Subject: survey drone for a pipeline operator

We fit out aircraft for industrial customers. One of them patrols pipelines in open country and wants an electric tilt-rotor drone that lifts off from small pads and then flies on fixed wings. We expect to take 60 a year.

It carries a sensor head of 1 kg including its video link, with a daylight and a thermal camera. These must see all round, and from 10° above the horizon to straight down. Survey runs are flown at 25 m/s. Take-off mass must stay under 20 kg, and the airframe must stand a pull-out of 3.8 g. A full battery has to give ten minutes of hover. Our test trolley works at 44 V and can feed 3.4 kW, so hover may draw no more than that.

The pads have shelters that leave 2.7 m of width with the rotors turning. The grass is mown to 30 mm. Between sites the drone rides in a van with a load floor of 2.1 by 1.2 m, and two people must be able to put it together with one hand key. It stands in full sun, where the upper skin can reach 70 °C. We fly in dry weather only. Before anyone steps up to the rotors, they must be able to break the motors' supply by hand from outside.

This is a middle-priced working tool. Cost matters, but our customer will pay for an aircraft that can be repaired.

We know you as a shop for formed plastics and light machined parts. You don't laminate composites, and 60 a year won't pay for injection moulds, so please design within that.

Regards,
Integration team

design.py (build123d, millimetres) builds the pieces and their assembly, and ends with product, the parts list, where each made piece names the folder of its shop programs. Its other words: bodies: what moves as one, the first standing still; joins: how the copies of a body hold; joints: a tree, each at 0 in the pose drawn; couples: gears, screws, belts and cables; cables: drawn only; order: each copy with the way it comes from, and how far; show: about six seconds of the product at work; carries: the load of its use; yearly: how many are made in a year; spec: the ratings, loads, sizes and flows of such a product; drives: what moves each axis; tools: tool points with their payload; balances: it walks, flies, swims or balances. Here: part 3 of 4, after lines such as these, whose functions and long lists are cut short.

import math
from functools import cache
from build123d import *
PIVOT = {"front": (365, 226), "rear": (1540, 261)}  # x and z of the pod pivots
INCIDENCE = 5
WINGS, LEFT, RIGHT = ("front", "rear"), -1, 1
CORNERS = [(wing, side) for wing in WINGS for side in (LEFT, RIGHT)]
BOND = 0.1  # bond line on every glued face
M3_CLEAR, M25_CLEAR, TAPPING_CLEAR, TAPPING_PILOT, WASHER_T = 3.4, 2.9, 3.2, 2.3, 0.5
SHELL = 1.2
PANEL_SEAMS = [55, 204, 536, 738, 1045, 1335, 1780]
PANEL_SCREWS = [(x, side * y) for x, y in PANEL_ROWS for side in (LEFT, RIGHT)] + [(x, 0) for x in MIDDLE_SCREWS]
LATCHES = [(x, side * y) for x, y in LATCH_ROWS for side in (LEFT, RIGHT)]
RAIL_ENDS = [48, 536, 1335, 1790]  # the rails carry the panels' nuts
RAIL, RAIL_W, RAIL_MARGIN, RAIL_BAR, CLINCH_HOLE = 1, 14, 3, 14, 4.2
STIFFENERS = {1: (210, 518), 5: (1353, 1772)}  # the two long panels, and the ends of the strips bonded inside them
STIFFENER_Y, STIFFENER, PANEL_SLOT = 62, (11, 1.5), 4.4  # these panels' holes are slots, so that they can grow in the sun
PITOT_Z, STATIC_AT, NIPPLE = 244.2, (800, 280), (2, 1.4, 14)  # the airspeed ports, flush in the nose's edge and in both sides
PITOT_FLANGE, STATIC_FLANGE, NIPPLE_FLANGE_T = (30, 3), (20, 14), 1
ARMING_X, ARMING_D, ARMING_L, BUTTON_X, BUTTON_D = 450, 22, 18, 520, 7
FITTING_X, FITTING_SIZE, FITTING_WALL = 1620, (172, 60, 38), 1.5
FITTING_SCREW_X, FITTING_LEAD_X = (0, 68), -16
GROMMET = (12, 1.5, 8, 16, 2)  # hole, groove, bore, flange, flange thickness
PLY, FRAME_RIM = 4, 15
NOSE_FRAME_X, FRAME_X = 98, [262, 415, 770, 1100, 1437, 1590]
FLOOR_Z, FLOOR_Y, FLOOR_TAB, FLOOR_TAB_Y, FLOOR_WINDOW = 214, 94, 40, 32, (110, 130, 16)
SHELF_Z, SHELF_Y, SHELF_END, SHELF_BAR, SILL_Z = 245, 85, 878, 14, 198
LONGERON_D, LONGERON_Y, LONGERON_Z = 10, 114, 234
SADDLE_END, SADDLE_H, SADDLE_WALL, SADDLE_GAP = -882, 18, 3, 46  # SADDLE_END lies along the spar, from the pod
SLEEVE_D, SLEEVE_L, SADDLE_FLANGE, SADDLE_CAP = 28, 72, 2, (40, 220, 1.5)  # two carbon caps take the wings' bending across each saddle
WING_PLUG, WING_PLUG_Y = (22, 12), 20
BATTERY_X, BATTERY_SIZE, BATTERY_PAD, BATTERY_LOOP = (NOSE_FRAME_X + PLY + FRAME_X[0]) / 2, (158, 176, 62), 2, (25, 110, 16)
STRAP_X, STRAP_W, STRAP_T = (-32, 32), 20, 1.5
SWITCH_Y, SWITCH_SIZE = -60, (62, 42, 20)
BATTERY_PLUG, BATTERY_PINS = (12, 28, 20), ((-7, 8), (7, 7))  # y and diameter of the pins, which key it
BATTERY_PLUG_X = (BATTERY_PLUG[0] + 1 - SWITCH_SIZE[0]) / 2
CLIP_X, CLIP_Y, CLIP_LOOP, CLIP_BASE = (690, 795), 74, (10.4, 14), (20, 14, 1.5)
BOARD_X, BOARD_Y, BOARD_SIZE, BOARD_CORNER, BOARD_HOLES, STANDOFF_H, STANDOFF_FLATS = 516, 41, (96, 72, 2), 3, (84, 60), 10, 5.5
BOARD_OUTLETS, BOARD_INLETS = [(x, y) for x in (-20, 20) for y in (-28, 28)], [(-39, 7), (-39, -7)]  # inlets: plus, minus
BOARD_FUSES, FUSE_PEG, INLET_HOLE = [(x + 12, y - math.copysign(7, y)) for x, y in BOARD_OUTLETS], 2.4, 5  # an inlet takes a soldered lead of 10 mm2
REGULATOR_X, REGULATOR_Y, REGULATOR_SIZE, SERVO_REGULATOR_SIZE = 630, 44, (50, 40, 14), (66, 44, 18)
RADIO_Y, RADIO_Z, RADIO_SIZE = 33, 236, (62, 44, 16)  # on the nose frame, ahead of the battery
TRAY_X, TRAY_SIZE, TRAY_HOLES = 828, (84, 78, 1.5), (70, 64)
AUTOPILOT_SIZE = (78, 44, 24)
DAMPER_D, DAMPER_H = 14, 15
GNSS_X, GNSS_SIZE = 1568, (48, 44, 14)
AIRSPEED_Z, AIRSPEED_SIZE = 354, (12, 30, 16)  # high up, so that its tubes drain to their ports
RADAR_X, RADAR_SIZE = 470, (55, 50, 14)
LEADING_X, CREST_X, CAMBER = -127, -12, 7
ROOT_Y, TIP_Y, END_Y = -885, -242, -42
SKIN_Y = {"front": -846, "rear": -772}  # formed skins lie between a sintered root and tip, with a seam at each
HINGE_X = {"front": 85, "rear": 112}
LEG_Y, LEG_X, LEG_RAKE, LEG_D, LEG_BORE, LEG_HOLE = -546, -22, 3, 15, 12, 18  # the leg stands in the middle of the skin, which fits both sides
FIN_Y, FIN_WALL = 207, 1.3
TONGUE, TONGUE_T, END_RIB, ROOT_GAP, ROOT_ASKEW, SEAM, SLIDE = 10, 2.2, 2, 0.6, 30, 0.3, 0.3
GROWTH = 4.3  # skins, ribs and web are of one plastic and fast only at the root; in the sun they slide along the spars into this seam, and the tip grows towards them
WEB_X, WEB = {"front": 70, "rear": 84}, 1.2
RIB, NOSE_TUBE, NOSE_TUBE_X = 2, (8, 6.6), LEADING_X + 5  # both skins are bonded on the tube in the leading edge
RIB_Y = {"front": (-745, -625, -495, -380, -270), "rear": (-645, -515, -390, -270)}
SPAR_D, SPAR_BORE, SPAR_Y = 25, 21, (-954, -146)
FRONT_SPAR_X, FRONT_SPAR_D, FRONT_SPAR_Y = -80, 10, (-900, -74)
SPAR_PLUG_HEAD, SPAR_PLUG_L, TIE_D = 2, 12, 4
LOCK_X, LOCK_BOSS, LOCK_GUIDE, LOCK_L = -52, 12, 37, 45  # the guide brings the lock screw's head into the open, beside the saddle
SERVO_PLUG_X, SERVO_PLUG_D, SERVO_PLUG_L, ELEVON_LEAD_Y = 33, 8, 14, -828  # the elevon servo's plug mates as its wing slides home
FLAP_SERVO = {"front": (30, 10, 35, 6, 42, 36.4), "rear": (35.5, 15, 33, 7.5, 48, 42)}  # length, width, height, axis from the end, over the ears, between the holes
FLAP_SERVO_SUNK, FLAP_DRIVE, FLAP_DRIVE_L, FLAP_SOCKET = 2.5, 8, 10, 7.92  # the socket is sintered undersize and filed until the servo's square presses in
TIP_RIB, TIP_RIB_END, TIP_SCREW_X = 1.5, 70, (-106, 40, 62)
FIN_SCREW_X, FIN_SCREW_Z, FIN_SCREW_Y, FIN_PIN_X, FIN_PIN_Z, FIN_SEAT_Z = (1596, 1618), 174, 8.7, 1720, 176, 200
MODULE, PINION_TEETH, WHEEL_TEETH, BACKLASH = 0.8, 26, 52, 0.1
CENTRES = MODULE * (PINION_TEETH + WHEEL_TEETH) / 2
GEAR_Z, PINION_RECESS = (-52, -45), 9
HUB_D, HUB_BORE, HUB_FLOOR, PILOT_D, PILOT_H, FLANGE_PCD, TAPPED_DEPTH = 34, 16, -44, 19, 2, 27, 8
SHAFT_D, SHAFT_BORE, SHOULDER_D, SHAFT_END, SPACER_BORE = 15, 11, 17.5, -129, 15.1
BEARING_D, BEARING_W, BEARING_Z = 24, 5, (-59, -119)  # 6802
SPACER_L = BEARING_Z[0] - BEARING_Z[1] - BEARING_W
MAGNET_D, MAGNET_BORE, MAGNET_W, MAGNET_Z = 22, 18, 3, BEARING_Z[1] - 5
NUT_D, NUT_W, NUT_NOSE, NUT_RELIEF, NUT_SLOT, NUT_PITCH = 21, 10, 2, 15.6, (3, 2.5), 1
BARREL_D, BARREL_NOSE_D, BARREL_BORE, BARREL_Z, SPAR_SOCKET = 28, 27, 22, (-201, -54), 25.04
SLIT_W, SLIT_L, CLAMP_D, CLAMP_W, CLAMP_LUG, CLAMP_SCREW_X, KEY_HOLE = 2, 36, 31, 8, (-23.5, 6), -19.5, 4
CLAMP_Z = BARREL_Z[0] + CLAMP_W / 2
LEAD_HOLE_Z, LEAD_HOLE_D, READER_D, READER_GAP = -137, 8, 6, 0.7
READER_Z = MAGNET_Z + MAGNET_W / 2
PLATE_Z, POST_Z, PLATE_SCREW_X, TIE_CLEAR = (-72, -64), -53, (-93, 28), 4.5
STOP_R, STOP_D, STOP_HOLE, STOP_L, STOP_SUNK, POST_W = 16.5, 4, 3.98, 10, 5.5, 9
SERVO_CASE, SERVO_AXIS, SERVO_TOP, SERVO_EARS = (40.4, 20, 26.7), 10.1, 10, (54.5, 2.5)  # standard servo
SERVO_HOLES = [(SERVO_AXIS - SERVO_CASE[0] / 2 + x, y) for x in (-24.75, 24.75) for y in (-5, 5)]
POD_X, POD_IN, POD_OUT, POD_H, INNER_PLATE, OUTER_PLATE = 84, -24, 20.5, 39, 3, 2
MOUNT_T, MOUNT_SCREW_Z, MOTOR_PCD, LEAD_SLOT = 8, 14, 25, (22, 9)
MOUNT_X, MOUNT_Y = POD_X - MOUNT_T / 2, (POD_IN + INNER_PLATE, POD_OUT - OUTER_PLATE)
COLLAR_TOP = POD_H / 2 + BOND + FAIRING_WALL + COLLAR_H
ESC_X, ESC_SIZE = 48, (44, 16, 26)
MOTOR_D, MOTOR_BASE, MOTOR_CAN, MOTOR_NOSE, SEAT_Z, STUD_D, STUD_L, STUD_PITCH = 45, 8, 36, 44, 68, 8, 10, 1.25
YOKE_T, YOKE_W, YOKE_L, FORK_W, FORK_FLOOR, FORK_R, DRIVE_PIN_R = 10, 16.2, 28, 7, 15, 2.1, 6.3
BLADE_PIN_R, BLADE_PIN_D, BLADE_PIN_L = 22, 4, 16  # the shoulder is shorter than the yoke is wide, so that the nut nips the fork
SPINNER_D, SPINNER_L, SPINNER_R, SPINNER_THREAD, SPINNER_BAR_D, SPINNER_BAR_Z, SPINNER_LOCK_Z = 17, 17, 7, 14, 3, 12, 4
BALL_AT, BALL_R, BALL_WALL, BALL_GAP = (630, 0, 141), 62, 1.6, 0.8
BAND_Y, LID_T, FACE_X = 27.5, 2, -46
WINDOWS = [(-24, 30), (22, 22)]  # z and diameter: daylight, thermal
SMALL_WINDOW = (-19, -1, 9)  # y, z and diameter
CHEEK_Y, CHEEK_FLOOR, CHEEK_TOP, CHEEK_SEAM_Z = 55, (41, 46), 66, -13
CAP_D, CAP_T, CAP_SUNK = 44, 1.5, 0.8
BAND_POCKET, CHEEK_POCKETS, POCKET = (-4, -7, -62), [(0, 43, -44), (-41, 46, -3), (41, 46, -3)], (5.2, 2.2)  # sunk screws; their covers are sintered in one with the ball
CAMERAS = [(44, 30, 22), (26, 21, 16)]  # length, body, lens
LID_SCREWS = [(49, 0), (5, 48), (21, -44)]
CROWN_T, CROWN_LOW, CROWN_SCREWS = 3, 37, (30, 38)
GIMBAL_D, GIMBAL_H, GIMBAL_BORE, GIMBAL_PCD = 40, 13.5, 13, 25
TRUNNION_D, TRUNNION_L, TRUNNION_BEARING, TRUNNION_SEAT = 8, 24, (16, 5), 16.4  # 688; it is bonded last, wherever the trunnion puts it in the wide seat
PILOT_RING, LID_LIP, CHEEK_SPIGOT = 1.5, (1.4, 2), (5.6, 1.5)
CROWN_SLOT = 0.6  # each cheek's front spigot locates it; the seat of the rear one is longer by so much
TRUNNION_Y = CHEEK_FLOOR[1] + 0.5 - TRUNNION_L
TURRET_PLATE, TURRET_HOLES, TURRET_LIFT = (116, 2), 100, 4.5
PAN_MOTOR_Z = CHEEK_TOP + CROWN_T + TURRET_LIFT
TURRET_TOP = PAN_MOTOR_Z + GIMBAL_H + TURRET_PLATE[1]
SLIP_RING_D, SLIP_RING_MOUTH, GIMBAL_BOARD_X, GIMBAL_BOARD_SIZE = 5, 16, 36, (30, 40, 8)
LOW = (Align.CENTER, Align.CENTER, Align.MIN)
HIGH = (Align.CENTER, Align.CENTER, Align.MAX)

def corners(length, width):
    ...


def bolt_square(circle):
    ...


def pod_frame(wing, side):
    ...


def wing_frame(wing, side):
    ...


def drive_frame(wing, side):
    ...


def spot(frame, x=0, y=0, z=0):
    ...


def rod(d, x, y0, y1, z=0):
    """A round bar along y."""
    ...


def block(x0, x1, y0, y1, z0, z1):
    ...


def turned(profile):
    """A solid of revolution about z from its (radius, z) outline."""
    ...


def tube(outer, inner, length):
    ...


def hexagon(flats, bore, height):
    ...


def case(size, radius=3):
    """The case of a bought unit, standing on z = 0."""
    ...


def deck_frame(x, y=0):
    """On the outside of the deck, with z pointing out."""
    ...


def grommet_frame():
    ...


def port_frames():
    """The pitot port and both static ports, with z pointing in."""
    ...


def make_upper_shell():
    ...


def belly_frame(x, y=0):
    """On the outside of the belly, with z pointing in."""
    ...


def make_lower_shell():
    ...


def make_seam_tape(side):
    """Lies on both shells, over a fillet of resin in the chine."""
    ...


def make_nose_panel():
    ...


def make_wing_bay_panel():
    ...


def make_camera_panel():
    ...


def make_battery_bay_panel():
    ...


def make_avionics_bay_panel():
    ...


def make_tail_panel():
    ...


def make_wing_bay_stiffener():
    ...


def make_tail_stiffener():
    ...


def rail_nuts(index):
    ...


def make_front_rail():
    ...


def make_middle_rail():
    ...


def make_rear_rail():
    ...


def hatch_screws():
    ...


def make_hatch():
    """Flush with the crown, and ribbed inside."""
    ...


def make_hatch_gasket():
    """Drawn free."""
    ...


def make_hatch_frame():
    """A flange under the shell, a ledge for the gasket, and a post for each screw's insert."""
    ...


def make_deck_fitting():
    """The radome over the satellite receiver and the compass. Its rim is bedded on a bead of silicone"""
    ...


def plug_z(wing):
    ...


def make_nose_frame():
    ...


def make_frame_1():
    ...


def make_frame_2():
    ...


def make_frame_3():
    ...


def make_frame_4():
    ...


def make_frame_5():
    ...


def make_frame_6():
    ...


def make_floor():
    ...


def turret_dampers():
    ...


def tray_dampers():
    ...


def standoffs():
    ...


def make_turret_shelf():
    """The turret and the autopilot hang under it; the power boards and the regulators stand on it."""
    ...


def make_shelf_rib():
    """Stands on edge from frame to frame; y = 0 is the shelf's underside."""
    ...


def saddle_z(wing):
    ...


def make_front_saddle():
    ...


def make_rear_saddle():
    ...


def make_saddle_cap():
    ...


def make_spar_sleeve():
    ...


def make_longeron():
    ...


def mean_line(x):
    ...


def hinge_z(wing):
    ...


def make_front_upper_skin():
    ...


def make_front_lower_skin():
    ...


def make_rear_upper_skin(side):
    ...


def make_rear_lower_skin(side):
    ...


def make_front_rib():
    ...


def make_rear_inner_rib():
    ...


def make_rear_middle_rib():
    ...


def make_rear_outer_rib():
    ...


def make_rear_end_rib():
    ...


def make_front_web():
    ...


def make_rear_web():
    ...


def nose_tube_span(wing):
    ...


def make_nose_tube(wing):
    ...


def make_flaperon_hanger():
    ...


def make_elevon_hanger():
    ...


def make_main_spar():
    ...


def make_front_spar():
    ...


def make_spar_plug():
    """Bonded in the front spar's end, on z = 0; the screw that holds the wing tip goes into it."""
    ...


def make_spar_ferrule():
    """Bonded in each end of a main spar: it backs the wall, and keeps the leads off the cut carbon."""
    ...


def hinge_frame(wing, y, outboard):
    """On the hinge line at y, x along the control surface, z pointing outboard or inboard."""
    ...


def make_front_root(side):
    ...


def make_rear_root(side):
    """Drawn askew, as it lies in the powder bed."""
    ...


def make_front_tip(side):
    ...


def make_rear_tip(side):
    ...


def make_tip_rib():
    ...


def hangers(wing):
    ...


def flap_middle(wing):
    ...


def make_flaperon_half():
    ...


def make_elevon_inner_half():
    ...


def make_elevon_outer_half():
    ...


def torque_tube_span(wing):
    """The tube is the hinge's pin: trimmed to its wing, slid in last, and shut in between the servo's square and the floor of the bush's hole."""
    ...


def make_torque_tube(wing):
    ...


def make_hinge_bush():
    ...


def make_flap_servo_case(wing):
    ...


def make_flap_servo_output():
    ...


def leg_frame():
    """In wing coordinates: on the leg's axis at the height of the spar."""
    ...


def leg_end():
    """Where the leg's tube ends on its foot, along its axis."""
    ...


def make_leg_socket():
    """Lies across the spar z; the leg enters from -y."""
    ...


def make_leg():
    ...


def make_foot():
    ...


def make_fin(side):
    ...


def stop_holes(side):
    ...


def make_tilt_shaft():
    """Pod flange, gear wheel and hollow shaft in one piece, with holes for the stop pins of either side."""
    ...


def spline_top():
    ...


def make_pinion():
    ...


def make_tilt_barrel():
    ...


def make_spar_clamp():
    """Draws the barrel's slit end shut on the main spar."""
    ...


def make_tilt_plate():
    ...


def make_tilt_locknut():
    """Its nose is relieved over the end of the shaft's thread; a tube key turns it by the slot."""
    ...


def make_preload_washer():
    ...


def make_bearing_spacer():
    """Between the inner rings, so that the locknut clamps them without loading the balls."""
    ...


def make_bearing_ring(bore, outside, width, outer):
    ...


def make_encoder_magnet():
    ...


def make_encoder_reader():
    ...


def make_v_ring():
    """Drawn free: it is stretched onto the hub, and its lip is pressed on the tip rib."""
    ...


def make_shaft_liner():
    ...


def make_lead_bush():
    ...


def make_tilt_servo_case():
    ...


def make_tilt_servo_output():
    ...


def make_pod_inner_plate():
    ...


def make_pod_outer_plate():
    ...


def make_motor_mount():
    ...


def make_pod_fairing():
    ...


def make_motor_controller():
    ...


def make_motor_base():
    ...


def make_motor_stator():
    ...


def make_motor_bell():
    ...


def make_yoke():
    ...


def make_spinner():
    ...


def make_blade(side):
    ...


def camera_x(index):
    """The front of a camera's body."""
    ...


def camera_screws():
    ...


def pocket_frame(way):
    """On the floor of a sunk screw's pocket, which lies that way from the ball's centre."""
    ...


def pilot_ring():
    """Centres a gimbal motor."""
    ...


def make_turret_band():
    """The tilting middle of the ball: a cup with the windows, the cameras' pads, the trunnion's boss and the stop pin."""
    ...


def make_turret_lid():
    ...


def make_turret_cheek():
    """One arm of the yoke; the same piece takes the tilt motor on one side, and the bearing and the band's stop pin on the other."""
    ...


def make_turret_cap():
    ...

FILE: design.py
def make_turret_crown():
    """Joins the cheeks under the pan motor; its skirts close the ball's top ahead of the band and behind it."""
    lip = math.sqrt((BALL_R + BALL_GAP) ** 2 - CROWN_LOW ** 2)
    with BuildPart() as crown:
        add(turned([(lip, CROWN_LOW), (BALL_R, CROWN_LOW), (BALL_R, CHEEK_TOP + 1), (BALL_R - BALL_WALL, CHEEK_TOP + 1), (BALL_R - BALL_WALL, CROWN_LOW + BALL_WALL), (lip, CROWN_LOW + BALL_WALL)]))
        Box(2 * BALL_R, 2 * BAND_Y + BALL_GAP, 4 * BALL_R, mode=Mode.INTERSECT)
        with Locations((0, 0, CHEEK_TOP)):
            Cylinder(BALL_R, CROWN_T, align=LOW)
            Cylinder(GIMBAL_D / 2 + 1.5, CROWN_T + TURRET_LIFT, align=LOW)
            with Locations((0, 0, CROWN_T + TURRET_LIFT)):
                add(pilot_ring())
            Cylinder(SLIP_RING_D / 2 + BOND, 20, mode=Mode.SUBTRACT)
            Cone(SLIP_RING_MOUTH / 2, SLIP_RING_D / 2, CROWN_T + 1, align=LOW, mode=Mode.SUBTRACT)  # the leads bend out through this mouth
            with Locations(*bolt_square(GIMBAL_PCD)):
                Cylinder(M25_CLEAR / 2, 20, mode=Mode.SUBTRACT)
        for d, depth in ((TAPPING_CLEAR, CROWN_T), (CHEEK_SPIGOT[0] + 2 * BOND, CHEEK_SPIGOT[1])):
            with BuildSketch(Plane.XY.offset(CHEEK_TOP)):
                with Locations((-CROWN_SCREWS[0], 0)), GridLocations(0, 2 * CROWN_SCREWS[1], 1, 2):
                    Circle(d / 2)
                with Locations((CROWN_SCREWS[0], 0)), GridLocations(0, 2 * CROWN_SCREWS[1], 1, 2):
                    SlotOverall(d + CROWN_SLOT, d)
            extrude(amount=depth, mode=Mode.SUBTRACT)
    return crown.part


def make_turret_plate():
    with BuildPart() as plate:
        with BuildSketch():
            RectangleRounded(TURRET_PLATE[0], TURRET_PLATE[0], 8)
            Circle(GIMBAL_BORE / 2, mode=Mode.SUBTRACT)
            with Locations(*bolt_square(GIMBAL_PCD)):
                Circle(M25_CLEAR / 2, mode=Mode.SUBTRACT)
            with Locations(*corners(TURRET_HOLES, TURRET_HOLES)):
                Circle(M3_CLEAR / 2, mode=Mode.SUBTRACT)
            with Locations((0, 40), (0, -40)):
                RectangleRounded(70, 20, 6, mode=Mode.SUBTRACT)
        extrude(amount=TURRET_PLATE[1])
    return plate.part


def make_gimbal_rotor():
    """The bell of a hollow-shaft gimbal motor, with its face on z = 0."""
    r, bore = GIMBAL_D / 2, GIMBAL_BORE / 2
    with BuildPart() as rotor:
        add(turned([(bore, 0), (r, 0), (r, 9.5), (r - 2, 9.5), (r - 2, 4), (bore + 1.5, 4), (bore + 1.5, GIMBAL_H - 0.5), (bore, GIMBAL_H - 0.5)]))
        with Locations(*bolt_square(GIMBAL_PCD)):
            Cylinder(1.25, 4, align=LOW, mode=Mode.SUBTRACT)
    return rotor.part


def make_gimbal_stator():
    r, bore = GIMBAL_D / 2, GIMBAL_BORE / 2 + 1.55
    with BuildPart() as stator:
        add(turned([(bore, 4.05), (r - 2.4, 4.05), (r - 2.4, 10), (r, 10), (r, GIMBAL_H), (bore, GIMBAL_H)]))
        with Locations(*[(x, y, GIMBAL_H) for x, y in bolt_square(GIMBAL_PCD)]):
            Cylinder(1.25, 5, align=HIGH, mode=Mode.SUBTRACT)
    return stator.part


def make_slip_ring_body():
    return turned([(2.55, -14), (6.2, -14), (6.2, 0), (9, 0), (9, 2), (6.2, 2), (6.2, 5), (0, 5), (0, -4), (2.55, -4)])


def make_slip_ring_rotor():
    return turned([(0, -19), (SLIP_RING_D / 2, -19), (SLIP_RING_D / 2, -4.05), (0, -4.05)])


def make_camera(index):
    """Looks along -x from the front of its body; two tapped holes in its side."""
    length, body, lens = CAMERAS[index]
    with BuildPart() as camera:
        Box(length, body, body, align=(Align.MIN, Align.CENTER, Align.CENTER))
        Cylinder(lens / 2, camera_x(index) - FACE_X - 4.5, rotation=(0, -90, 0), align=LOW)
        add([rod(2.5, x, -body / 2, 5 - body / 2) for x in (5, length - 5)], mode=Mode.SUBTRACT)
    return camera.part


def make_window(d):
    with BuildPart() as window:
        Cylinder(d / 2, 2 - BOND, align=LOW)
    return window.part


# ======================================================================== equipment
def make_power_board():
    with BuildPart() as board:
        with BuildSketch():
            RectangleRounded(*BOARD_SIZE[:2], BOARD_CORNER)
            with Locations(*corners(*BOARD_HOLES)):
                Circle(1.6, mode=Mode.SUBTRACT)
            with Locations(*BOARD_INLETS):
                Circle(INLET_HOLE / 2, mode=Mode.SUBTRACT)
            with Locations(*BOARD_FUSES):
                Circle(FUSE_PEG / 2, mode=Mode.SUBTRACT)
        extrude(amount=BOARD_SIZE[2])
    return board.part


def make_avionics_tray():
    with BuildPart() as tray:
        with BuildSketch():
            RectangleRounded(*TRAY_SIZE[:2], 7)
            RectangleRounded(44, 22, 6, mode=Mode.SUBTRACT)
            with Locations(*corners(*TRAY_HOLES)):
                Circle(M3_CLEAR / 2, mode=Mode.SUBTRACT)
        extrude(amount=TRAY_SIZE[2])
    return tray.part


def make_autopilot():
    with BuildPart() as autopilot:
        add(case((*AUTOPILOT_SIZE[:2], 14)))
        add(case((38, 38, AUTOPILOT_SIZE[2])))  # the damped inertial units
        with Locations(*[(x, y, 14) for x in (-30, 30) for y in (-13, 0, 13)]):
            Box(9, 9, 3, align=LOW)  # keyed sockets
    return autopilot.part


def make_finned_unit(size):
    with BuildPart() as unit:
        add(case(size, 2))
        with Locations((0, 0, size[2])):
            with GridLocations(0, 6, 1, 5):
                Box(size[0] - 22, 3, 4, align=HIGH, mode=Mode.SUBTRACT)
    return unit.part


def battery_pins(tight):
    return [Solid.make_cylinder((d - tight) / 2, 10, Plane((0, y, -10))) for y, d in BATTERY_PINS]


def make_main_switch():
    with BuildPart() as switch:
        add(make_finned_unit(SWITCH_SIZE))
        with Locations((BATTERY_PLUG_X, 0, SWITCH_SIZE[2])):
            add(battery_pins(0.04), mode=Mode.SUBTRACT)
    return switch.part


def make_battery_plug():
    with BuildPart() as plug:
        add([case(BATTERY_PLUG, 2), *battery_pins(0)])
    return plug.part


def make_cable_clip():
    width, height = CLIP_LOOP
    with BuildPart() as clip:
        Box(*CLIP_BASE, align=LOW)
        with BuildSketch(Plane.YZ):
            with Locations((0, CLIP_BASE[2] + height / 2)):
                RectangleRounded(width + 2, height + 2, 2)
                RectangleRounded(width, height, 1, mode=Mode.SUBTRACT)
        extrude(amount=3, both=True)
    return clip.part


def make_grommet():
    hole, groove, bore, flange, t = GROMMET
    with BuildPart() as grommet:
        with Locations((0, 0, t / 2), (0, 0, -groove - t / 2)):
            Cylinder(flange / 2, t)
        fillet(grommet.edges().filter_by(GeomType.CIRCLE), 0.4 * t)
        Cylinder(hole / 2, groove, align=HIGH)
        Cylinder(bore / 2, 4 * (groove + t), mode=Mode.SUBTRACT)
    return grommet.part


def make_battery():
    """With the webbing loop that it is lifted by."""
    width, span, rise = BATTERY_LOOP
    with BuildPart() as battery:
        add(case(BATTERY_SIZE, 6))
        with BuildSketch(Plane.YZ):
            with Locations((0, BATTERY_SIZE[2])):
                RectangleRounded(span, 2 * rise, rise - 2)
                RectangleRounded(span - 2 * STRAP_T, 2 * (rise - STRAP_T), rise - 2 - STRAP_T, mode=Mode.SUBTRACT)
        extrude(amount=width / 2, both=True)
    return battery.part


def make_battery_pad():
    with BuildPart() as pad:
        with BuildSketch():
            RectangleRounded(BATTERY_SIZE[0] - 6, BATTERY_SIZE[1] - 8, 6)
            RectangleRounded(*FLOOR_WINDOW, mode=Mode.SUBTRACT)
        extrude(amount=BATTERY_PAD)
    return pad.part


def make_battery_strap():
    """A loop round the battery and the floor."""
    height = PLY + BATTERY_PAD + BATTERY_SIZE[2]
    with BuildPart() as strap:
        with BuildSketch(Plane.YZ):
            with Locations((0, height / 2)):
                RectangleRounded(BATTERY_SIZE[1] + 2 * STRAP_T, height + 2 * STRAP_T, STRAP_T)
                Rectangle(BATTERY_SIZE[1], height, mode=Mode.SUBTRACT)
        extrude(amount=STRAP_W / 2, both=True)
    return strap.part


def make_damper():
    r = DAMPER_D / 2
    return turned([(1.5, 0), (r, 0), (r, 2), (r - 2, 5), (r - 2, DAMPER_H - 5), (r, DAMPER_H - 2), (r, DAMPER_H), (1.5, DAMPER_H), (1.5, DAMPER_H - 6), (0, DAMPER_H - 6), (0, 6), (1.5, 6)])


def make_wing_socket():
    """Keyed panel socket; its flange lies on the frame at z = 0, and the plug comes from -z."""
    with BuildPart() as socket:
        Box(WING_PLUG[0] + 8, WING_PLUG[1] + 4, 2, align=LOW)
        with Locations((0, 0, -PLY - 4)):
            Box(*WING_PLUG, PLY + 14, align=LOW)
            add(plug_nose(-0.02), mode=Mode.SUBTRACT)
    return socket.part


def plug_nose(grow):
    with BuildPart() as nose:
        with BuildSketch() as outline:
            Rectangle(WING_PLUG[0] - 3 + 2 * grow, WING_PLUG[1] - 3 + 2 * grow)
            chamfer(outline.vertices().group_by(Axis.X)[0], 2.5)  # the key
        extrude(amount=8)
    return nose.part


def make_wing_plug():
    with BuildPart() as plug:
        add(plug_nose(0))
        Box(WING_PLUG[0] - 1, WING_PLUG[1] - 1, 8, align=HIGH)
    return plug.part


def make_servo_socket():
    """Its mouth lies on z = 0."""
    r = SERVO_PLUG_D / 2
    return turned([(0, -SERVO_PLUG_L), (r, -SERVO_PLUG_L), (r, 0), (r - 0.5, 0), (r - 1.2, -1.5), (r - 1.2, -8), (0, -8)])


def make_servo_plug():
    r = SERVO_PLUG_D / 2
    return turned([(0, -7), (r - 2, -7), (r - 1.25, -5.5), (r - 1.25, 0), (r, 0), (r, SERVO_PLUG_L), (0, SERVO_PLUG_L)])


def make_air_nipple(flange):
    """Its flange is bonded to the inside of the shell."""
    outside, bore, length = NIPPLE
    with BuildPart() as nipple:
        Cylinder(outside / 2, length, align=LOW)
        with BuildSketch(Plane.XY.offset(SHELL + BOND / 2)):
            SlotOverall(*flange)
        extrude(amount=NIPPLE_FLANGE_T)
        Cylinder(bore / 2, length, align=LOW, mode=Mode.SUBTRACT)
    return nipple.part


def arming_pins(tight):
    return [Solid.make_cylinder((7 - tight) / 2, 14, Plane((x, 0, -14))) for x in (-5, 5)]


def make_arming_socket():
    r = ARMING_D / 2
    with BuildPart() as socket:
        add(turned([(0, -ARMING_L), (r - 1, -ARMING_L), (r - 1, -8), (r, -8), (r, 0), (r + 2.5, 0), (r + 2.5, 2), (0, 2)]))
        with Locations((0, 0, 2)):
            add(arming_pins(0.04), mode=Mode.SUBTRACT)
    return socket.part


def make_arming_plug():
    r = ARMING_D / 2
    with BuildPart() as plug:
        add([turned([(0, 0), (r, 0), (r, 3), (r - 3, 7), (r - 1, 11), (r - 2, 13), (0, 13)]), *arming_pins(0)])
    return plug.part


def make_arming_button():
    return turned([(0, -16), (3, -16), (3, -8), (BUTTON_D / 2, -8), (BUTTON_D / 2, 0), (5.5, 0), (5.5, 1.2), (4.5, 2), (3, 2), (2.6, 3.5), (0, 3.5)])


def make_panel_nut(d):
    return hexagon(*{BUTTON_D: (10, d, 2), ARMING_D: (27, d, 4)}[d])


# ======================================================================== standard parts
def screw(d, length, head, key):
    """head: its (radius, z) outline above the bearing face."""
    with BuildPart() as piece:
        add(turned([(0, -length), (0.38 * d, -length), (d / 2, 0.12 * d - length), (d / 2, 0), *head, (0, head[-1][1])]))
        with BuildSketch(Plane.XY.offset(head[-1][1])):
            RegularPolygon(key / 2, 6, major_radius=False)
        extrude(amount=-0.55 * head[-1][1], mode=Mode.SUBTRACT)
    return piece.part


def make_cap_screw(d, length):
    r, key = {2.5: (2.25, 2), 3: (2.75, 2.5), 4: (3.5, 3)}[d]
    return screw(d, length, [(r, 0), (r, 0.9 * d), (r - 0.08 * d, d)], key)


def make_button_screw(length):
    return screw(3, length, [(2.85, 0), (2.85, 0.25), (2.5, 0.8), (1.9, 1.35), (1.3, 1.65)], 2)


def make_tapping_screw(d, length):
    r, h = {2.2: (2.1, 1.8), 2.9: (2.75, 2.4)}[d]
    with BuildPart() as piece:
        add(turned([(0, -length), (0.1 * d, -length), (d / 2, 0.8 * d - length), (d / 2, 0), (r, 0), (r, 0.58 * h), (0.66 * r, h), (0, h)]))
        with Locations((0, 0, h)):
            Box(r, 0.6, h)
            Box(0.6, r, h)
        add(block(-r, r, -r, r, h, 2 * h), mode=Mode.SUBTRACT)
    return piece.part


def make_set_screw():
    with BuildPart() as piece:
        add(turned([(0, -4), (1.15, -4), (1.5, -3.6), (1.5, 0), (0, 0)]))
        with BuildSketch():
            RegularPolygon(0.75, 6, major_radius=False)
        extrude(amount=-1.6, mode=Mode.SUBTRACT)
    return piece.part


def make_wing_head_screw():
    """A low screw M3 with an oblong head, turned by hand."""
    with BuildPart() as piece:
        with BuildSketch():
            SlotOverall(26, 9)
        extrude(amount=3, taper=15)
        Cylinder(1.5, 6, align=HIGH)
    return piece.part


def make_shoulder_screw():
    r, end = BLADE_PIN_D / 2, -BLADE_PIN_L - 7
    with BuildPart() as piece:
        add(turned([(0, end), (1.15, end), (1.5, end + 0.35), (1.5, -BLADE_PIN_L), (r - 0.2, -BLADE_PIN_L), (r, 0.2 - BLADE_PIN_L), (r, 0), (3.5, 0), (3.5, 2.7), (3.2, 3), (0, 3)]))
        with BuildSketch(Plane.XY.offset(3)):
            RegularPolygon(1, 6, major_radius=False)
        extrude(amount=-1.5, mode=Mode.SUBTRACT)
    return piece.part


def make_nylon_insert_nut():
    with BuildPart() as nut:
        add(hexagon(5.5, 3, 2.4))
        add(turned([(1.5, 2.4), (2.6, 2.4), (2.6, 3.4), (2.2, 4), (1.5, 4)]))
    return nut.part


def make_lock_screw():
    return turned([(0, -LOCK_L), (2, -LOCK_L), (2.5, 0.6 - LOCK_L), (2.5, 0), (5, 0), (5, 4), (10, 4), (10, 12), (0, 12)])


def make_clinch_nut():
    return turned([(1.5, -0.9), (CLINCH_HOLE / 2, -0.9), (CLINCH_HOLE / 2, 0), (3.15, 0), (3.15, 1.5), (1.5, 1.5)])


def make_insert(d, length):
    return turned([(d / 2, -length), (d / 2 + 0.5, -length), (d / 2 + 0.5, 0), (d / 2, 0)])


def make_dowel(d, length):
    return turned([(0, 0), (d / 2 - 0.3, 0), (d / 2, 0.3), (d / 2, length - 0.3), (d / 2 - 0.3, length), (0, length)])


def make_washer():
    return tube(7, 3.2, WASHER_T)


def make_wave_washer():
    return tube(10, 5.3, WASHER_T)


def make_standoff():
    with BuildPart() as standoff:
        Cylinder(0.59 * STANDOFF_FLATS, STANDOFF_H, align=LOW)
        chamfer(standoff.edges().filter_by(GeomType.CIRCLE), 0.08 * STANDOFF_FLATS)
        with BuildSketch():
            RegularPolygon(STANDOFF_FLATS / 2, 6, major_radius=False, rotation=30)
        extrude(amount=STANDOFF_H, mode=Mode.INTERSECT)
        Cylinder(1.5, STANDOFF_H, align=LOW, mode=Mode.SUBTRACT)
    return standoff.part


# ======================================================================== where the copies stand
SIDES, FLIP, HERE = (LEFT, RIGHT), Rot(180, 0, 0), Location()
TURRET = Pos(*BALL_AT)
FLOOR_TOP, SHELF_TOP, TRAY_Z = FLOOR_Z + PLY, SHELF_Z + PLY, SHELF_Z - DAMPER_H - TRAY_SIZE[2]


def copies(piece, places):
    return [place * piece for place in places]


def across(wing, side, y, thickness):
    """For a flat piece that is drawn as a wing section, with its outboard face at y."""
    return wing_frame(wing, side) * Pos(0, side * (y - thickness / 2) + thickness / 2, 0) * Rot(90, 0, 0)

def web_frame(wing, side):
    return wing_frame(wing, side) * Location(Plane((WEB_X[wing] + (1 - side) * WEB / 2, 0, 0), x_dir=(0, side, 0), z_dir=(side, 0, 0)))


def flap_frame(wing, side):
    return wing_frame(wing, side) * hinge_frame(wing, 0, side)


def hinge_end(wing, side, outer):
    """On the wall at one end of a control surface, with z towards the surface."""
    return flap_frame(wing, side) * (Pos(0, 0, TIP_Y) * FLIP if outer else Pos(0, 0, SKIN_Y[wing]))


def servo_screws(wing):
    length, _, _, axis, _, holes = FLAP_SERVO[wing]
    return [axis - length / 2 + end * holes / 2 for end in (-1, 1)]


def leg_axis(side):
    return wing_frame("front", side) * Pos(0, (side - 1) * LEG_Y, 0) * leg_frame()


def socket_frame(wing, side):
    x, way = (FRAME_X[1] + PLY, 1) if wing == "front" else (FRAME_X[4], -1)
    return Location(Plane((x, side * WING_PLUG_Y, plug_z(wing)), x_dir=(0, side, 0), z_dir=(way, 0, 0)))


def on_y(frame, x, y, z, way):
    """With z along the frame's y, or against it."""
    return frame * Pos(x, y, z) * Rot(-90 * way, 0, 0)


def stiffener_frames(index):
    return [belly_frame(STIFFENERS[index][0], side * STIFFENER_Y + STIFFENER[1] / 2) * Pos(0, 0, SHELL) * Rot(90, 0, 0) for side in SIDES]


def hanger_frames(wing):
    return [on_y(wing_frame(wing, side), HINGE_X[wing], side * y, hinge_z(wing), 1) for side in SIDES for y in hangers(wing)]


def at_station(x):
    return Location(Plane.YZ.offset(x))


DRIVES = [drive_frame(*corner) for corner in CORNERS]
PODS = [pod_frame(wing, side) * Rot(0, 0, 90 - 90 * side) for wing, side in CORNERS]
FLAPS = [flap_frame(*corner) for corner in CORNERS]
SOCKETS = [socket_frame(*corner) for corner in CORNERS]
FRONT_SKINS = [wing_frame("front", side) * Pos(0, (side - 1) * (SKIN_Y["front"] + SEAM + TIP_Y - GROWTH) / 2, 0) for side in SIDES]
FLAP_SERVOS = [hinge_end(wing, side, wing == "front") * Pos(0, 0, -FLAP_SERVO_SUNK) * Rot(0, 0, 180 * (wing == "rear")) for wing, side in CORNERS]
LOCK_WASHERS = [drive * Pos(LOCK_X, 0, SADDLE_END - LOCK_GUIDE) * FLIP for drive in DRIVES]
SERVO_PLUGS = [drive * Pos(SERVO_PLUG_X, 0, SADDLE_END) for drive in DRIVES[2:]]
CLAMPS = [drive * Pos(0, 0, CLAMP_Z) * Rot(90 + 90 * side, 0, 0) for drive, (_, side) in zip(DRIVES, CORNERS)]  # y points up
TILT_SERVOS = [drive * Pos(-CENTRES, 0, PLATE_Z[1]) for drive in DRIVES]
SHAFTS = [drive_frame(wing, side) * Rot(0, 0, -side * INCIDENCE) for wing, side in CORNERS]
PINIONS = [drive_frame(wing, side) * Pos(-CENTRES, 0, 0) * Rot(0, 0, (180 + side * INCIDENCE * WHEEL_TEETH) / PINION_TEETH) for wing, side in CORNERS]
TILT_BEARINGS = [drive * Pos(0, 0, z) for drive in DRIVES for z in BEARING_Z]
MOTORS = [pod_frame(*corner) * Pos(end * POD_X, 0, 0) * Rot(0, 90 * end, 0) for corner in CORNERS for end in (-1, 1)]  # the tractor, then the pusher
HUBS = [Pos(motor.position) * Rot(0, 90 * (2 * (k % 2) - 1), 90) for k, motor in enumerate(MOTORS)]
BLADES = {side: [Pos(spot(pod_frame(wing, side))) * Pos(end * (POD_X + SEAT_Z + YOKE_T / 2), 0, 0) * Rot(turn, 0, 0) for wing in WINGS for end in (-1, 1) for turn in (0, 180)] for side in SIDES}
RAIL_NUTS = [belly_frame(x, y) * Pos(0, 0, SHELL + RAIL) for index in range(3) for x, y in rail_nuts(index)]
GIMBAL_MOTORS = [TURRET * Pos(0, 0, PAN_MOTOR_Z), on_y(TURRET, 0, BAND_Y, 0, 1)]  # pan, tilt
BLADE_BOLTS = [on_y(hub, way * BLADE_PIN_R, way * YOKE_W / 2, SEAT_Z + YOKE_T / 2, way) for hub in HUBS for way in (-1, 1)]
CHEEKS = [TURRET, TURRET * Rot(0, 0, 180)]
POCKETS = [TURRET * pocket_frame(BAND_POCKET)] + [cheek * pocket_frame(way) for cheek in CHEEKS for way in CHEEK_POCKETS]
PLYWOOD_WASHERS = [Pos(x, y, SHELF_TOP) for x, y in turret_dampers() + tray_dampers()] + [Pos(x, y, SHELF_Z) * FLIP for x, y in standoffs()]
BOARDS = [Pos(BOARD_X, side * BOARD_Y, SHELF_TOP + STANDOFF_H) for side in SIDES]
SWITCH = Pos(PIVOT["front"][0], SWITCH_Y, saddle_z("front") + SADDLE_H + BOND + SADDLE_CAP[2]) * Rot(0, 0, -90)
AIRSPEED = Pos(FRAME_X[2] - AIRSPEED_SIZE[0] / 2, 0, AIRSPEED_Z)
RADIOS = [Location(Plane((NOSE_FRAME_X, side * RADIO_Y, RADIO_Z), x_dir=(0, 1, 0), z_dir=(-1, 0, 0))) for side in SIDES]

if __name__ == "__main__":
    assembly = Compound(children=[
        Location() * make_lower_shell(),  # Lower shell
        Location() * make_upper_shell(),  # Upper shell
        Location() * make_seam_tape(LEFT),  # Left seam tape
        Location() * make_seam_tape(RIGHT),  # Right seam tape
        port_frames()[0] * make_air_nipple(PITOT_FLANGE),  # Pitot port
        *copies(make_air_nipple(STATIC_FLANGE), port_frames()[1:]),  # Static port
        belly_frame(PANEL_SEAMS[0]) * make_nose_panel(),  # Nose panel
        belly_frame(PANEL_SEAMS[1]) * make_wing_bay_panel(),  # Wing bay panel
        belly_frame(PANEL_SEAMS[2]) * make_camera_panel(),  # Camera panel
        belly_frame(PANEL_SEAMS[3]) * make_battery_bay_panel(),  # Battery bay panel
        belly_frame(PANEL_SEAMS[4]) * make_avionics_bay_panel(),  # Avionics bay panel
        belly_frame(PANEL_SEAMS[5]) * make_tail_panel(),  # Tail panel
        *copies(make_wing_bay_stiffener(), stiffener_frames(1)),  # Wing bay stiffener
        *copies(make_tail_stiffener(), stiffener_frames(5)),  # Tail stiffener
        belly_frame(RAIL_ENDS[0]) * Pos(0, 0, SHELL) * make_front_rail(),  # Front rail
        belly_frame(RAIL_ENDS[1]) * Pos(0, 0, SHELL) * make_middle_rail(),  # Middle rail
        belly_frame(RAIL_ENDS[2]) * Pos(0, 0, SHELL) * make_rear_rail(),  # Rear rail
        *copies(make_clinch_nut(), RAIL_NUTS),  # Rail nut
        *copies(make_button_screw(5), [belly_frame(x, y) * FLIP for x, y in PANEL_SCREWS]),  # Panel screw
        *copies(make_wing_head_screw(), [belly_frame(x, y) * FLIP * Rot(0, 0, 90) for x, y in LATCHES]),  # Wing-head screw
        Location() * make_hatch_frame(),  # Hatch frame
        *copies(make_insert(3, 4), [place * Pos(0, 0, -SHELL) for place in hatch_screws()]),  # Hatch insert
        Location() * make_hatch_gasket(),  # Hatch gasket
        Location() * make_hatch(),  # Hatch
        *copies(make_wing_head_screw(), hatch_screws()),  # Hatch screw
        grommet_frame() * make_grommet(),  # Grommet
        deck_frame(FITTING_X) * make_deck_fitting(),  # Deck fitting
        *copies(make_tapping_screw(2.9, 9.5), [deck_frame(FITTING_X) * Pos(x, 0, -SHELL) * FLIP for x in FITTING_SCREW_X]),  # Fitting screw
        at_station(NOSE_FRAME_X) * make_nose_frame(),  # Nose frame
        at_station(FRAME_X[0]) * make_frame_1(),  # Frame 1
        at_station(FRAME_X[1]) * make_frame_2(),  # Frame 2
        at_station(FRAME_X[2]) * make_frame_3(),  # Frame 3
        at_station(FRAME_X[3]) * make_frame_4(),  # Frame 4
        at_station(FRAME_X[4]) * make_frame_5(),  # Frame 5
        at_station(FRAME_X[5]) * make_frame_6(),  # Frame 6
        Pos(0, 0, FLOOR_Z) * make_floor(),  # Floor
        Pos(0, 0, SHELF_Z) * make_turret_shelf(),  # Turret shelf
        *copies(make_shelf_rib(), [Pos(0, side * (SHELF_Y - PLY / 2) + PLY / 2, SHELF_Z) * Rot(90, 0, 0) for side in SIDES]),  # Shelf rib
        *copies(make_longeron(), [at_station(FRAME_X[1]) * Pos(side * LONGERON_Y, LONGERON_Z) for side in SIDES]),  # Longeron
        Location() * make_front_saddle(),  # Front saddle
        Location() * make_rear_saddle(),  # Rear saddle
        *copies(make_saddle_cap(), [Pos(PIVOT[wing][0], 0, saddle_z(wing) + way * (SADDLE_H + BOND + SADDLE_CAP[2] / 2)) for wing in WINGS for way in (-1, 1)]),  # Saddle cap
        *copies(make_spar_sleeve(), [drive * Pos(0, 0, SADDLE_END - SLEEVE_L) for drive in DRIVES]),  # Spar sleeve
        *copies(make_wave_washer(), LOCK_WASHERS),  # Lock washer
        *copies(make_lock_screw(), [washer * Pos(0, 0, WASHER_T) for washer in LOCK_WASHERS]),  # Lock screw
        *copies(make_wing_socket(), SOCKETS),  # Wing socket
        *copies(make_wing_plug(), [socket * Pos(0, 0, -PLY - 4) for socket in SOCKETS]),  # Wing plug
        *copies(make_servo_socket(), SERVO_PLUGS),  # Elevon socket
        *copies(make_servo_plug(), SERVO_PLUGS),  # Elevon plug

        *copies(make_main_spar(), [drive * Pos(0, 0, SPAR_Y[0]) for drive in DRIVES]),  # Main spar
        *copies(make_spar_ferrule(), [drive * end for drive in DRIVES for end in (Pos(0, 0, SPAR_Y[0]) * FLIP, Pos(0, 0, SPAR_Y[1]))]),  # Spar ferrule
        *copies(make_front_spar(), [drive * Pos(FRONT_SPAR_X, 0, FRONT_SPAR_Y[0]) for drive in DRIVES]),  # Front spar
        *copies(make_spar_plug(), [drive * Pos(FRONT_SPAR_X, 0, FRONT_SPAR_Y[1]) for drive in DRIVES]),  # Spar plug
        wing_frame("front", LEFT) * make_front_root(LEFT),  # Front left root
        wing_frame("front", RIGHT) * make_front_root(RIGHT),  # Front right root
        wing_frame("rear", LEFT) * Rot(0, -ROOT_ASKEW, 0) * make_rear_root(LEFT),  # Rear left root
        wing_frame("rear", RIGHT) * Rot(0, -ROOT_ASKEW, 0) * make_rear_root(RIGHT),  # Rear right root
        *copies(make_insert(5, 8), [drive * Pos(LOCK_X, 0, SADDLE_END) * FLIP for drive in DRIVES]),  # Lock insert
        *copies(make_front_rib(), [across("front", side, y + RIB / 2, RIB) for side in SIDES for y in RIB_Y["front"]]),  # Front rib
        *copies(make_rear_inner_rib(), [across("rear", side, RIB_Y["rear"][0], RIB) for side in SIDES]),  # Rear inner rib
        *copies(make_rear_middle_rib(), [across("rear", side, RIB_Y["rear"][1], RIB) for side in SIDES]),  # Rear middle rib
        *copies(make_rear_outer_rib(), [across("rear", side, RIB_Y["rear"][2], RIB) for side in SIDES]),  # Rear outer rib
        *copies(make_rear_end_rib(), [across("rear", side, RIB_Y["rear"][3], RIB) for side in SIDES]),  # Rear end rib
        *copies(make_front_web(), [web_frame("front", side) for side in SIDES]),  # Front web
        *copies(make_rear_web(), [web_frame("rear", side) for side in SIDES]),  # Rear web
        *copies(make_flaperon_hanger(), hanger_frames("front")),  # Flaperon hanger
        *copies(make_elevon_hanger(), hanger_frames("rear")),  # Elevon hanger
        *copies(make_nose_tube("front"), [on_y(wing_frame("front", side), NOSE_TUBE_X, side * nose_tube_span("front")[0], -CAMBER, side) for side in SIDES]),  # Front nose tube
        *copies(make_nose_tube("rear"), [on_y(wing_frame("rear", side), NOSE_TUBE_X, side * nose_tube_span("rear")[0], -CAMBER, side) for side in SIDES]),  # Rear nose tube
        *copies(make_front_upper_skin(), FRONT_SKINS),  # Front upper skin
        *copies(make_front_lower_skin(), FRONT_SKINS),  # Front lower skin
        wing_frame("rear", LEFT) * make_rear_upper_skin(LEFT),  # Rear left upper skin
        wing_frame("rear", LEFT) * make_rear_lower_skin(LEFT),  # Rear left lower skin
        wing_frame("rear", RIGHT) * make_rear_upper_skin(RIGHT),  # Rear right upper skin
        wing_frame("rear", RIGHT) * make_rear_lower_skin(RIGHT),  # Rear right lower skin
        wing_frame("front", LEFT) * make_front_tip(LEFT),  # Front left tip
        wing_frame("front", RIGHT) * make_front_tip(RIGHT),  # Front right tip
        wing_frame("rear", LEFT) * make_rear_tip(LEFT),  # Rear left tip
        wing_frame("rear", RIGHT) * make_rear_tip(RIGHT),  # Rear right tip
        *copies(make_tip_rib(), [across(*corner, END_Y, TIP_RIB) for corner in CORNERS]),  # Tip rib
        *copies(make_tapping_screw(2.9, 9.5), [on_y(wing_frame(wing, side), x, side * END_Y, mean_line(x), side) for wing, side in CORNERS for x in TIP_SCREW_X]),  # Tip screw
        *copies(make_flaperon_half(), [flap * turn for flap in FLAPS[:2] for turn in (Pos(0, 0, 2 * flap_middle("front")) * FLIP, HERE)]),  # Flaperon half
        *copies(make_elevon_inner_half(), FLAPS[2:]),  # Elevon inner half
        *copies(make_elevon_outer_half(), FLAPS[2:]),  # Elevon outer half
        *copies(make_torque_tube("front"), [flap * Pos(0, 0, torque_tube_span("front")[0]) for flap in FLAPS[:2]]),  # Flaperon tube
        *copies(make_torque_tube("rear"), [flap * Pos(0, 0, torque_tube_span("rear")[0]) for flap in FLAPS[2:]]),  # Elevon tube
        *copies(make_hinge_bush(), [hinge_end(wing, side, wing == "rear") for wing, side in CORNERS]),  # Hinge bush
        *copies(make_flap_servo_case("front"), FLAP_SERVOS[:2]),  # Flaperon servo case
        *copies(make_flap_servo_output(), FLAP_SERVOS[:2]),  # Flaperon servo output
        *copies(make_flap_servo_case("rear"), FLAP_SERVOS[2:]),  # Elevon servo case
        *copies(make_flap_servo_output(), FLAP_SERVOS[2:]),  # Elevon servo output
        *copies(make_tapping_screw(2.2, 6.5), [servo * Pos(x, 0) for servo, (wing, _) in zip(FLAP_SERVOS, CORNERS) for x in servo_screws(wing)]),  # Wing servo screw
        *copies(make_leg_socket(), [leg_axis(side) * Pos(-LEG_X, 0, 0) * Rot(90, 0, 0) for side in SIDES]),  # Leg socket
        *copies(make_leg(), [leg_axis(side) * Pos(0, 0, leg_end()) for side in SIDES]),  # Leg
        *copies(make_foot(), [leg_axis(side) * Pos(0, 0, leg_end()) for side in SIDES]),  # Foot
        Location() * make_fin(LEFT),  # Left fin
        Location() * make_fin(RIGHT),  # Right fin
        *copies(make_dowel(4, 24), [Pos(FIN_PIN_X, side * FIN_Y, FIN_PIN_Z) for side in SIDES]),  # Fin pin
        *copies(make_tapping_screw(2.9, 9.5), [on_y(HERE, x, side * (FIN_Y + FIN_SCREW_Y), FIN_SCREW_Z, side) for side in SIDES for x in FIN_SCREW_X]),  # Fin screw

        *copies(make_tilt_plate(), DRIVES),  # Tilt plate
        *copies(make_tapping_screw(2.9, 16), [drive * Pos(x, 0, PLATE_Z[1]) for drive in DRIVES for x in PLATE_SCREW_X]),  # Drive screw
        *copies(make_cap_screw(TIE_D, 16), [drive * Pos(FRONT_SPAR_X, 0, PLATE_Z[1]) for drive in DRIVES]),  # Tie screw
        *copies(make_tilt_barrel(), DRIVES),  # Tilt barrel
        *copies(make_spar_clamp(), [clamp * Pos(0, 0, -CLAMP_W / 2) for clamp in CLAMPS]),  # Spar clamp
        *copies(make_cap_screw(3, 12), [on_y(clamp, CLAMP_SCREW_X, CLAMP_LUG[1], 0, 1) for clamp in CLAMPS]),  # Clamp screw
        *copies(make_bearing_ring(SHAFT_D, BEARING_D, BEARING_W, True), TILT_BEARINGS),  # Tilt bearing outer ring
        *copies(make_bearing_ring(SHAFT_D, BEARING_D, BEARING_W, False), TILT_BEARINGS),  # Tilt bearing inner ring
        *copies(make_bearing_spacer(), [drive * Pos(0, 0, BEARING_Z[0] - SPACER_L) for drive in DRIVES]),  # Bearing spacer
        *copies(make_preload_washer(), [drive * Pos(0, 0, BEARING_Z[1] + BEARING_W) for drive in DRIVES]),  # Preload washer
        *copies(make_tilt_shaft(), SHAFTS),  # Tilt shaft
        *copies(make_encoder_magnet(), [drive * Pos(0, 0, MAGNET_Z) for drive in DRIVES]),  # Encoder magnet
        *copies(make_tilt_locknut(), [drive * Pos(0, 0, BEARING_Z[1] - NUT_W) for drive in DRIVES]),  # Tilt locknut
        *copies(make_encoder_reader(), [drive * Pos(BARREL_D / 2, 0, READER_Z) * Rot(0, 90, 0) for drive in DRIVES]),  # Encoder reader
        *copies(make_dowel(STOP_D, STOP_L), [shaft * Pos(x, y, GEAR_Z[0] + STOP_SUNK - STOP_L) for shaft, (_, side) in zip(SHAFTS, CORNERS) for x, y in stop_holes(side)]),  # Stop pin
        *copies(make_tilt_servo_case(), TILT_SERVOS),  # Tilt servo case
        *copies(make_tilt_servo_output(), [pinion * Pos(0, 0, PLATE_Z[1]) for pinion in PINIONS]),  # Tilt servo output
        *copies(make_cap_screw(3, 8), [servo * Pos(x, y, SERVO_EARS[1]) for servo in TILT_SERVOS for x, y in SERVO_HOLES]),  # Tilt servo screw
        *copies(make_pinion(), PINIONS),  # Pinion
        *copies(make_washer(), [pinion * Pos(0, 0, spline_top()) for pinion in PINIONS]),  # Pinion washer
        *copies(make_button_screw(6), [pinion * Pos(0, 0, spline_top() + WASHER_T) for pinion in PINIONS]),  # Pinion screw
        *copies(make_v_ring(), [drive * Pos(0, 0, END_Y) for drive in DRIVES]),  # V-ring
        *copies(make_shaft_liner(), [drive * Pos(0, 0, SHAFT_END) for drive in DRIVES]),  # Shaft liner
        *copies(make_lead_bush(), [drive * Pos(way * BARREL_D / 2, 0, LEAD_HOLE_Z) * Rot(0, 90 * way, 0) for drive in DRIVES for way in (-1, 1)]),  # Lead bush

        *copies(make_pod_inner_plate(), [on_y(pod, 0, POD_IN, 0, 1) for pod in PODS]),  # Pod inner plate
        *copies(make_pod_outer_plate(), [on_y(pod, 0, MOUNT_Y[1], 0, 1) for pod in PODS]),  # Pod outer plate
        *copies(make_cap_screw(3, 8), [on_y(pod, x, MOUNT_Y[0], z, 1) for pod in PODS for x, z in bolt_square(FLANGE_PCD)]),  # Flange screw
        *copies(make_motor_mount(), [pod * at_station(side * end * MOUNT_X - MOUNT_T / 2) for pod, (_, side) in zip(PODS, CORNERS) for end in (-1, 1)]),  # Motor mount
        *copies(make_button_screw(8), [on_y(pod, x, y, z, way) for pod in PODS for y, way in ((POD_IN, -1), (POD_OUT, 1)) for x, z in corners(2 * MOUNT_X, 2 * MOUNT_SCREW_Z)]),  # Plate screw
        *copies(make_motor_controller(), [on_y(pod, x, MOUNT_Y[1], 0, -1) * Rot(0, 0, turn) for pod in PODS for x, turn in ((-ESC_X, 180), (ESC_X, 0))]),  # Motor controller
        *copies(make_pod_fairing(), PODS),  # Pod fairing
        *copies(make_button_screw(8), [pod * Pos(end * MOUNT_X, 0, COLLAR_TOP) for pod in PODS for end in (-1, 1)]),  # Fairing screw
        *copies(make_motor_base(), MOTORS),  # Motor base
        *copies(make_motor_stator(), MOTORS),  # Motor stator
        *copies(make_motor_bell(), HUBS),  # Motor bell
        *copies(make_cap_screw(3, 12), [motor * Pos(x, y, -MOUNT_T) * FLIP for motor in MOTORS for x, y in bolt_square(MOTOR_PCD)]),  # Motor screw
        *copies(make_yoke(), [hub * Pos(0, 0, SEAT_Z) for hub in HUBS]),  # Yoke
        *copies(make_spinner(), [hub * Pos(0, 0, SEAT_Z + YOKE_T) for hub in HUBS]),  # Spinner
        *copies(make_set_screw(), [hub * Pos(STUD_D / 2 + 4, 0, SEAT_Z + YOKE_T + SPINNER_LOCK_Z) * Rot(0, 90, 0) for hub in HUBS]),  # Spinner screw
        *copies(make_blade(LEFT), BLADES[LEFT]),  # Left blade
        *copies(make_blade(RIGHT), BLADES[RIGHT]),  # Right blade
        *copies(make_shoulder_screw(), BLADE_BOLTS),  # Blade bolt
        *copies(make_nylon_insert_nut(), [bolt * Pos(0, 0, -YOKE_W) * FLIP for bolt in BLADE_BOLTS]),  # Blade nut

        TURRET * make_turret_band(),  # Turret band
        on_y(TURRET, 0, -TRUNNION_Y, 0, -1) * make_dowel(TRUNNION_D, TRUNNION_L),  # Trunnion
        TURRET * make_turret_lid(),  # Turret lid
        *copies(make_tapping_screw(2.9, 9.5), [on_y(TURRET, x, BAND_Y, z, 1) for x, z in LID_SCREWS]),  # Lid screw
        TURRET * Pos(camera_x(0), 0, WINDOWS[0][0]) * make_camera(0),  # Daylight camera
        TURRET * Pos(camera_x(1), 0, WINDOWS[1][0]) * make_camera(1),  # Thermal camera
        *copies(make_cap_screw(2.5, 8), [on_y(TURRET, x, -CAMERAS[k // 2][1] / 2 - 4, z, -1) for k, (x, z) in enumerate(camera_screws())]),  # Camera screw
        TURRET * Pos(FACE_X, 0, WINDOWS[0][0]) * Rot(0, 90, 0) * make_window(WINDOWS[0][1]),  # Daylight window
        TURRET * Pos(FACE_X, 0, WINDOWS[1][0]) * Rot(0, 90, 0) * make_window(WINDOWS[1][1]),  # Thermal window
        TURRET * Pos(FACE_X, *SMALL_WINDOW[:2]) * Rot(0, 90, 0) * make_window(SMALL_WINDOW[2]),  # Small window
        *copies(make_turret_cheek(), CHEEKS),  # Turret cheek
        *copies(make_tapping_screw(2.2, 6.5), POCKETS),  # Cover screw
        *copies(make_turret_cap(), [cheek * Pos(0, CHEEK_Y - CAP_SUNK, 0) * Rot(90, 0, 0) for cheek in CHEEKS]),  # Turret cap
        on_y(TURRET, 0, -CHEEK_FLOOR[1], 0, 1) * make_bearing_ring(TRUNNION_D, *TRUNNION_BEARING, True),  # Trunnion bearing outer ring
        on_y(TURRET, 0, -CHEEK_FLOOR[1], 0, 1) * make_bearing_ring(TRUNNION_D, *TRUNNION_BEARING, False),  # Trunnion bearing inner ring
        TURRET * make_turret_crown(),  # Turret crown
        *copies(make_tapping_screw(2.9, 9.5), [TURRET * Pos(x, y, CHEEK_TOP + CROWN_T) for x, y in corners(2 * CROWN_SCREWS[0], 2 * CROWN_SCREWS[1])]),  # Crown screw
        *copies(make_gimbal_rotor(), GIMBAL_MOTORS),  # Gimbal rotor
        *copies(make_gimbal_stator(), GIMBAL_MOTORS),  # Gimbal stator
        *copies(make_cap_screw(2.5, 10), [TURRET * Pos(x, y, CHEEK_TOP) * FLIP for x, y in bolt_square(GIMBAL_PCD)]),  # Pan rotor screw
        *copies(make_cap_screw(2.5, 6), [TURRET * Pos(x, y, TURRET_TOP) for x, y in bolt_square(GIMBAL_PCD)]),  # Pan stator screw
        *copies(make_cap_screw(2.5, 5), [on_y(TURRET, x, BAND_Y - LID_T, z, -1) for x, z in bolt_square(GIMBAL_PCD)]),  # Lid rotor screw
        *copies(make_cap_screw(2.5, 8), [on_y(TURRET, x, CHEEK_FLOOR[1], z, 1) for x, z in bolt_square(GIMBAL_PCD)]),  # Cheek stator screw
        TURRET * Pos(0, 0, PAN_MOTOR_Z + GIMBAL_H) * make_turret_plate(),  # Turret plate
        TURRET * Pos(0, 0, TURRET_TOP) * make_slip_ring_body(),  # Slip ring body
        TURRET * Pos(0, 0, TURRET_TOP) * make_slip_ring_rotor(),  # Slip ring rotor
        TURRET * Pos(GIMBAL_BOARD_X, 0, TURRET_TOP) * case(GIMBAL_BOARD_SIZE),  # Gimbal controller

        *copies(make_damper(), [Pos(x, y, SHELF_Z - DAMPER_H) for x, y in turret_dampers() + tray_dampers()]),  # Damper
        *copies(make_standoff(), [Pos(x, y, SHELF_TOP) for x, y in standoffs()]),  # Standoff
        *copies(make_washer(), PLYWOOD_WASHERS),  # Plywood washer
        *copies(make_button_screw(8), [washer * Pos(0, 0, WASHER_T) for washer in PLYWOOD_WASHERS]),  # Plywood screw
        *copies(make_button_screw(6), [Pos(x, y, SHELF_Z - DAMPER_H - TURRET_PLATE[1]) * FLIP for x, y in turret_dampers()]),  # Turret screw
        Pos(TRAY_X, 0, TRAY_Z) * make_avionics_tray(),  # Avionics tray
        *copies(make_button_screw(6), [Pos(x, y, TRAY_Z) * FLIP for x, y in tray_dampers()]),  # Tray screw
        Pos(TRAY_X, 0, TRAY_Z + TRAY_SIZE[2]) * make_autopilot(),  # Autopilot
        *copies(make_power_board(), BOARDS),  # Power board
        *copies(make_button_screw(6), [Pos(x, y, SHELF_TOP + STANDOFF_H + BOARD_SIZE[2]) for x, y in standoffs()]),  # Board screw
        SWITCH * make_main_switch(),  # Main switch
        SWITCH * Pos(BATTERY_PLUG_X, 0, SWITCH_SIZE[2]) * make_battery_plug(),  # Battery plug
        *copies(make_cable_clip(), [Pos(x, side * CLIP_Y, SHELF_TOP) for x in CLIP_X for side in SIDES]),  # Cable clip
        Pos(REGULATOR_X, -REGULATOR_Y, SHELF_TOP) * make_finned_unit(REGULATOR_SIZE),  # Regulator
        Pos(REGULATOR_X, REGULATOR_Y, SHELF_TOP) * make_finned_unit(SERVO_REGULATOR_SIZE),  # Servo regulator
        RADIOS[0] * make_finned_unit(RADIO_SIZE),  # Command radio
        RADIOS[1] * make_finned_unit(RADIO_SIZE),  # Video radio
        Pos(BATTERY_X, 0, FLOOR_TOP) * make_battery_pad(),  # Battery pad
        Pos(BATTERY_X, 0, FLOOR_TOP + BATTERY_PAD) * make_battery(),  # Battery
        *copies(make_battery_strap(), [Pos(BATTERY_X + x, 0, FLOOR_Z) for x in STRAP_X]),  # Battery strap
        deck_frame(GNSS_X) * case(GNSS_SIZE, 6),  # Satellite receiver
        deck_frame(BUTTON_X) * make_arming_button(),  # Arming button
        deck_frame(BUTTON_X) * Pos(0, 0, -SHELL) * FLIP * make_panel_nut(BUTTON_D),  # Button nut
        deck_frame(ARMING_X) * make_arming_socket(),  # Arming socket
        deck_frame(ARMING_X) * Pos(0, 0, -SHELL) * FLIP * make_panel_nut(ARMING_D),  # Arming socket nut
        deck_frame(ARMING_X) * Pos(0, 0, 2) * make_arming_plug(),  # Arming plug
        AIRSPEED * case(AIRSPEED_SIZE, 1),  # Airspeed sensor
        belly_frame(RADAR_X) * Pos(0, 0, SHELL) * case(RADAR_SIZE),  # Radar altimeter
    ])

# ======================================================================== the product
UP, DOWN, AFT, AHEAD, STARBOARD, PORT = (0, 0, 1), (0, 0, -1), (1, 0, 0), (-1, 0, 0), (0, 1, 0), (0, -1, 0)
OUT, IN = UP, DOWN  # in drive coordinates
HAND = {LEFT: "left", RIGHT: "right"}
NAMES = [f"{wing} {HAND[side]}" for wing, side in CORNERS]
ROTORS = [f"{name} {end}" for name in NAMES for end in ("tractor", "pusher")]
PANELS = ["Nose panel", "Wing bay panel", "Camera panel", "Battery bay panel", "Avionics bay panel", "Tail panel"]
RAILS = ["Front rail", "Middle rail", "Rear rail"]
FRAMES = [f"Frame {k + 1}" for k in range(len(FRAME_X))]
TAPES, STIFFENER_NAMES = ["Left seam tape", "Right seam tape"], {1: "Wing bay stiffener", 5: "Tail stiffener"}
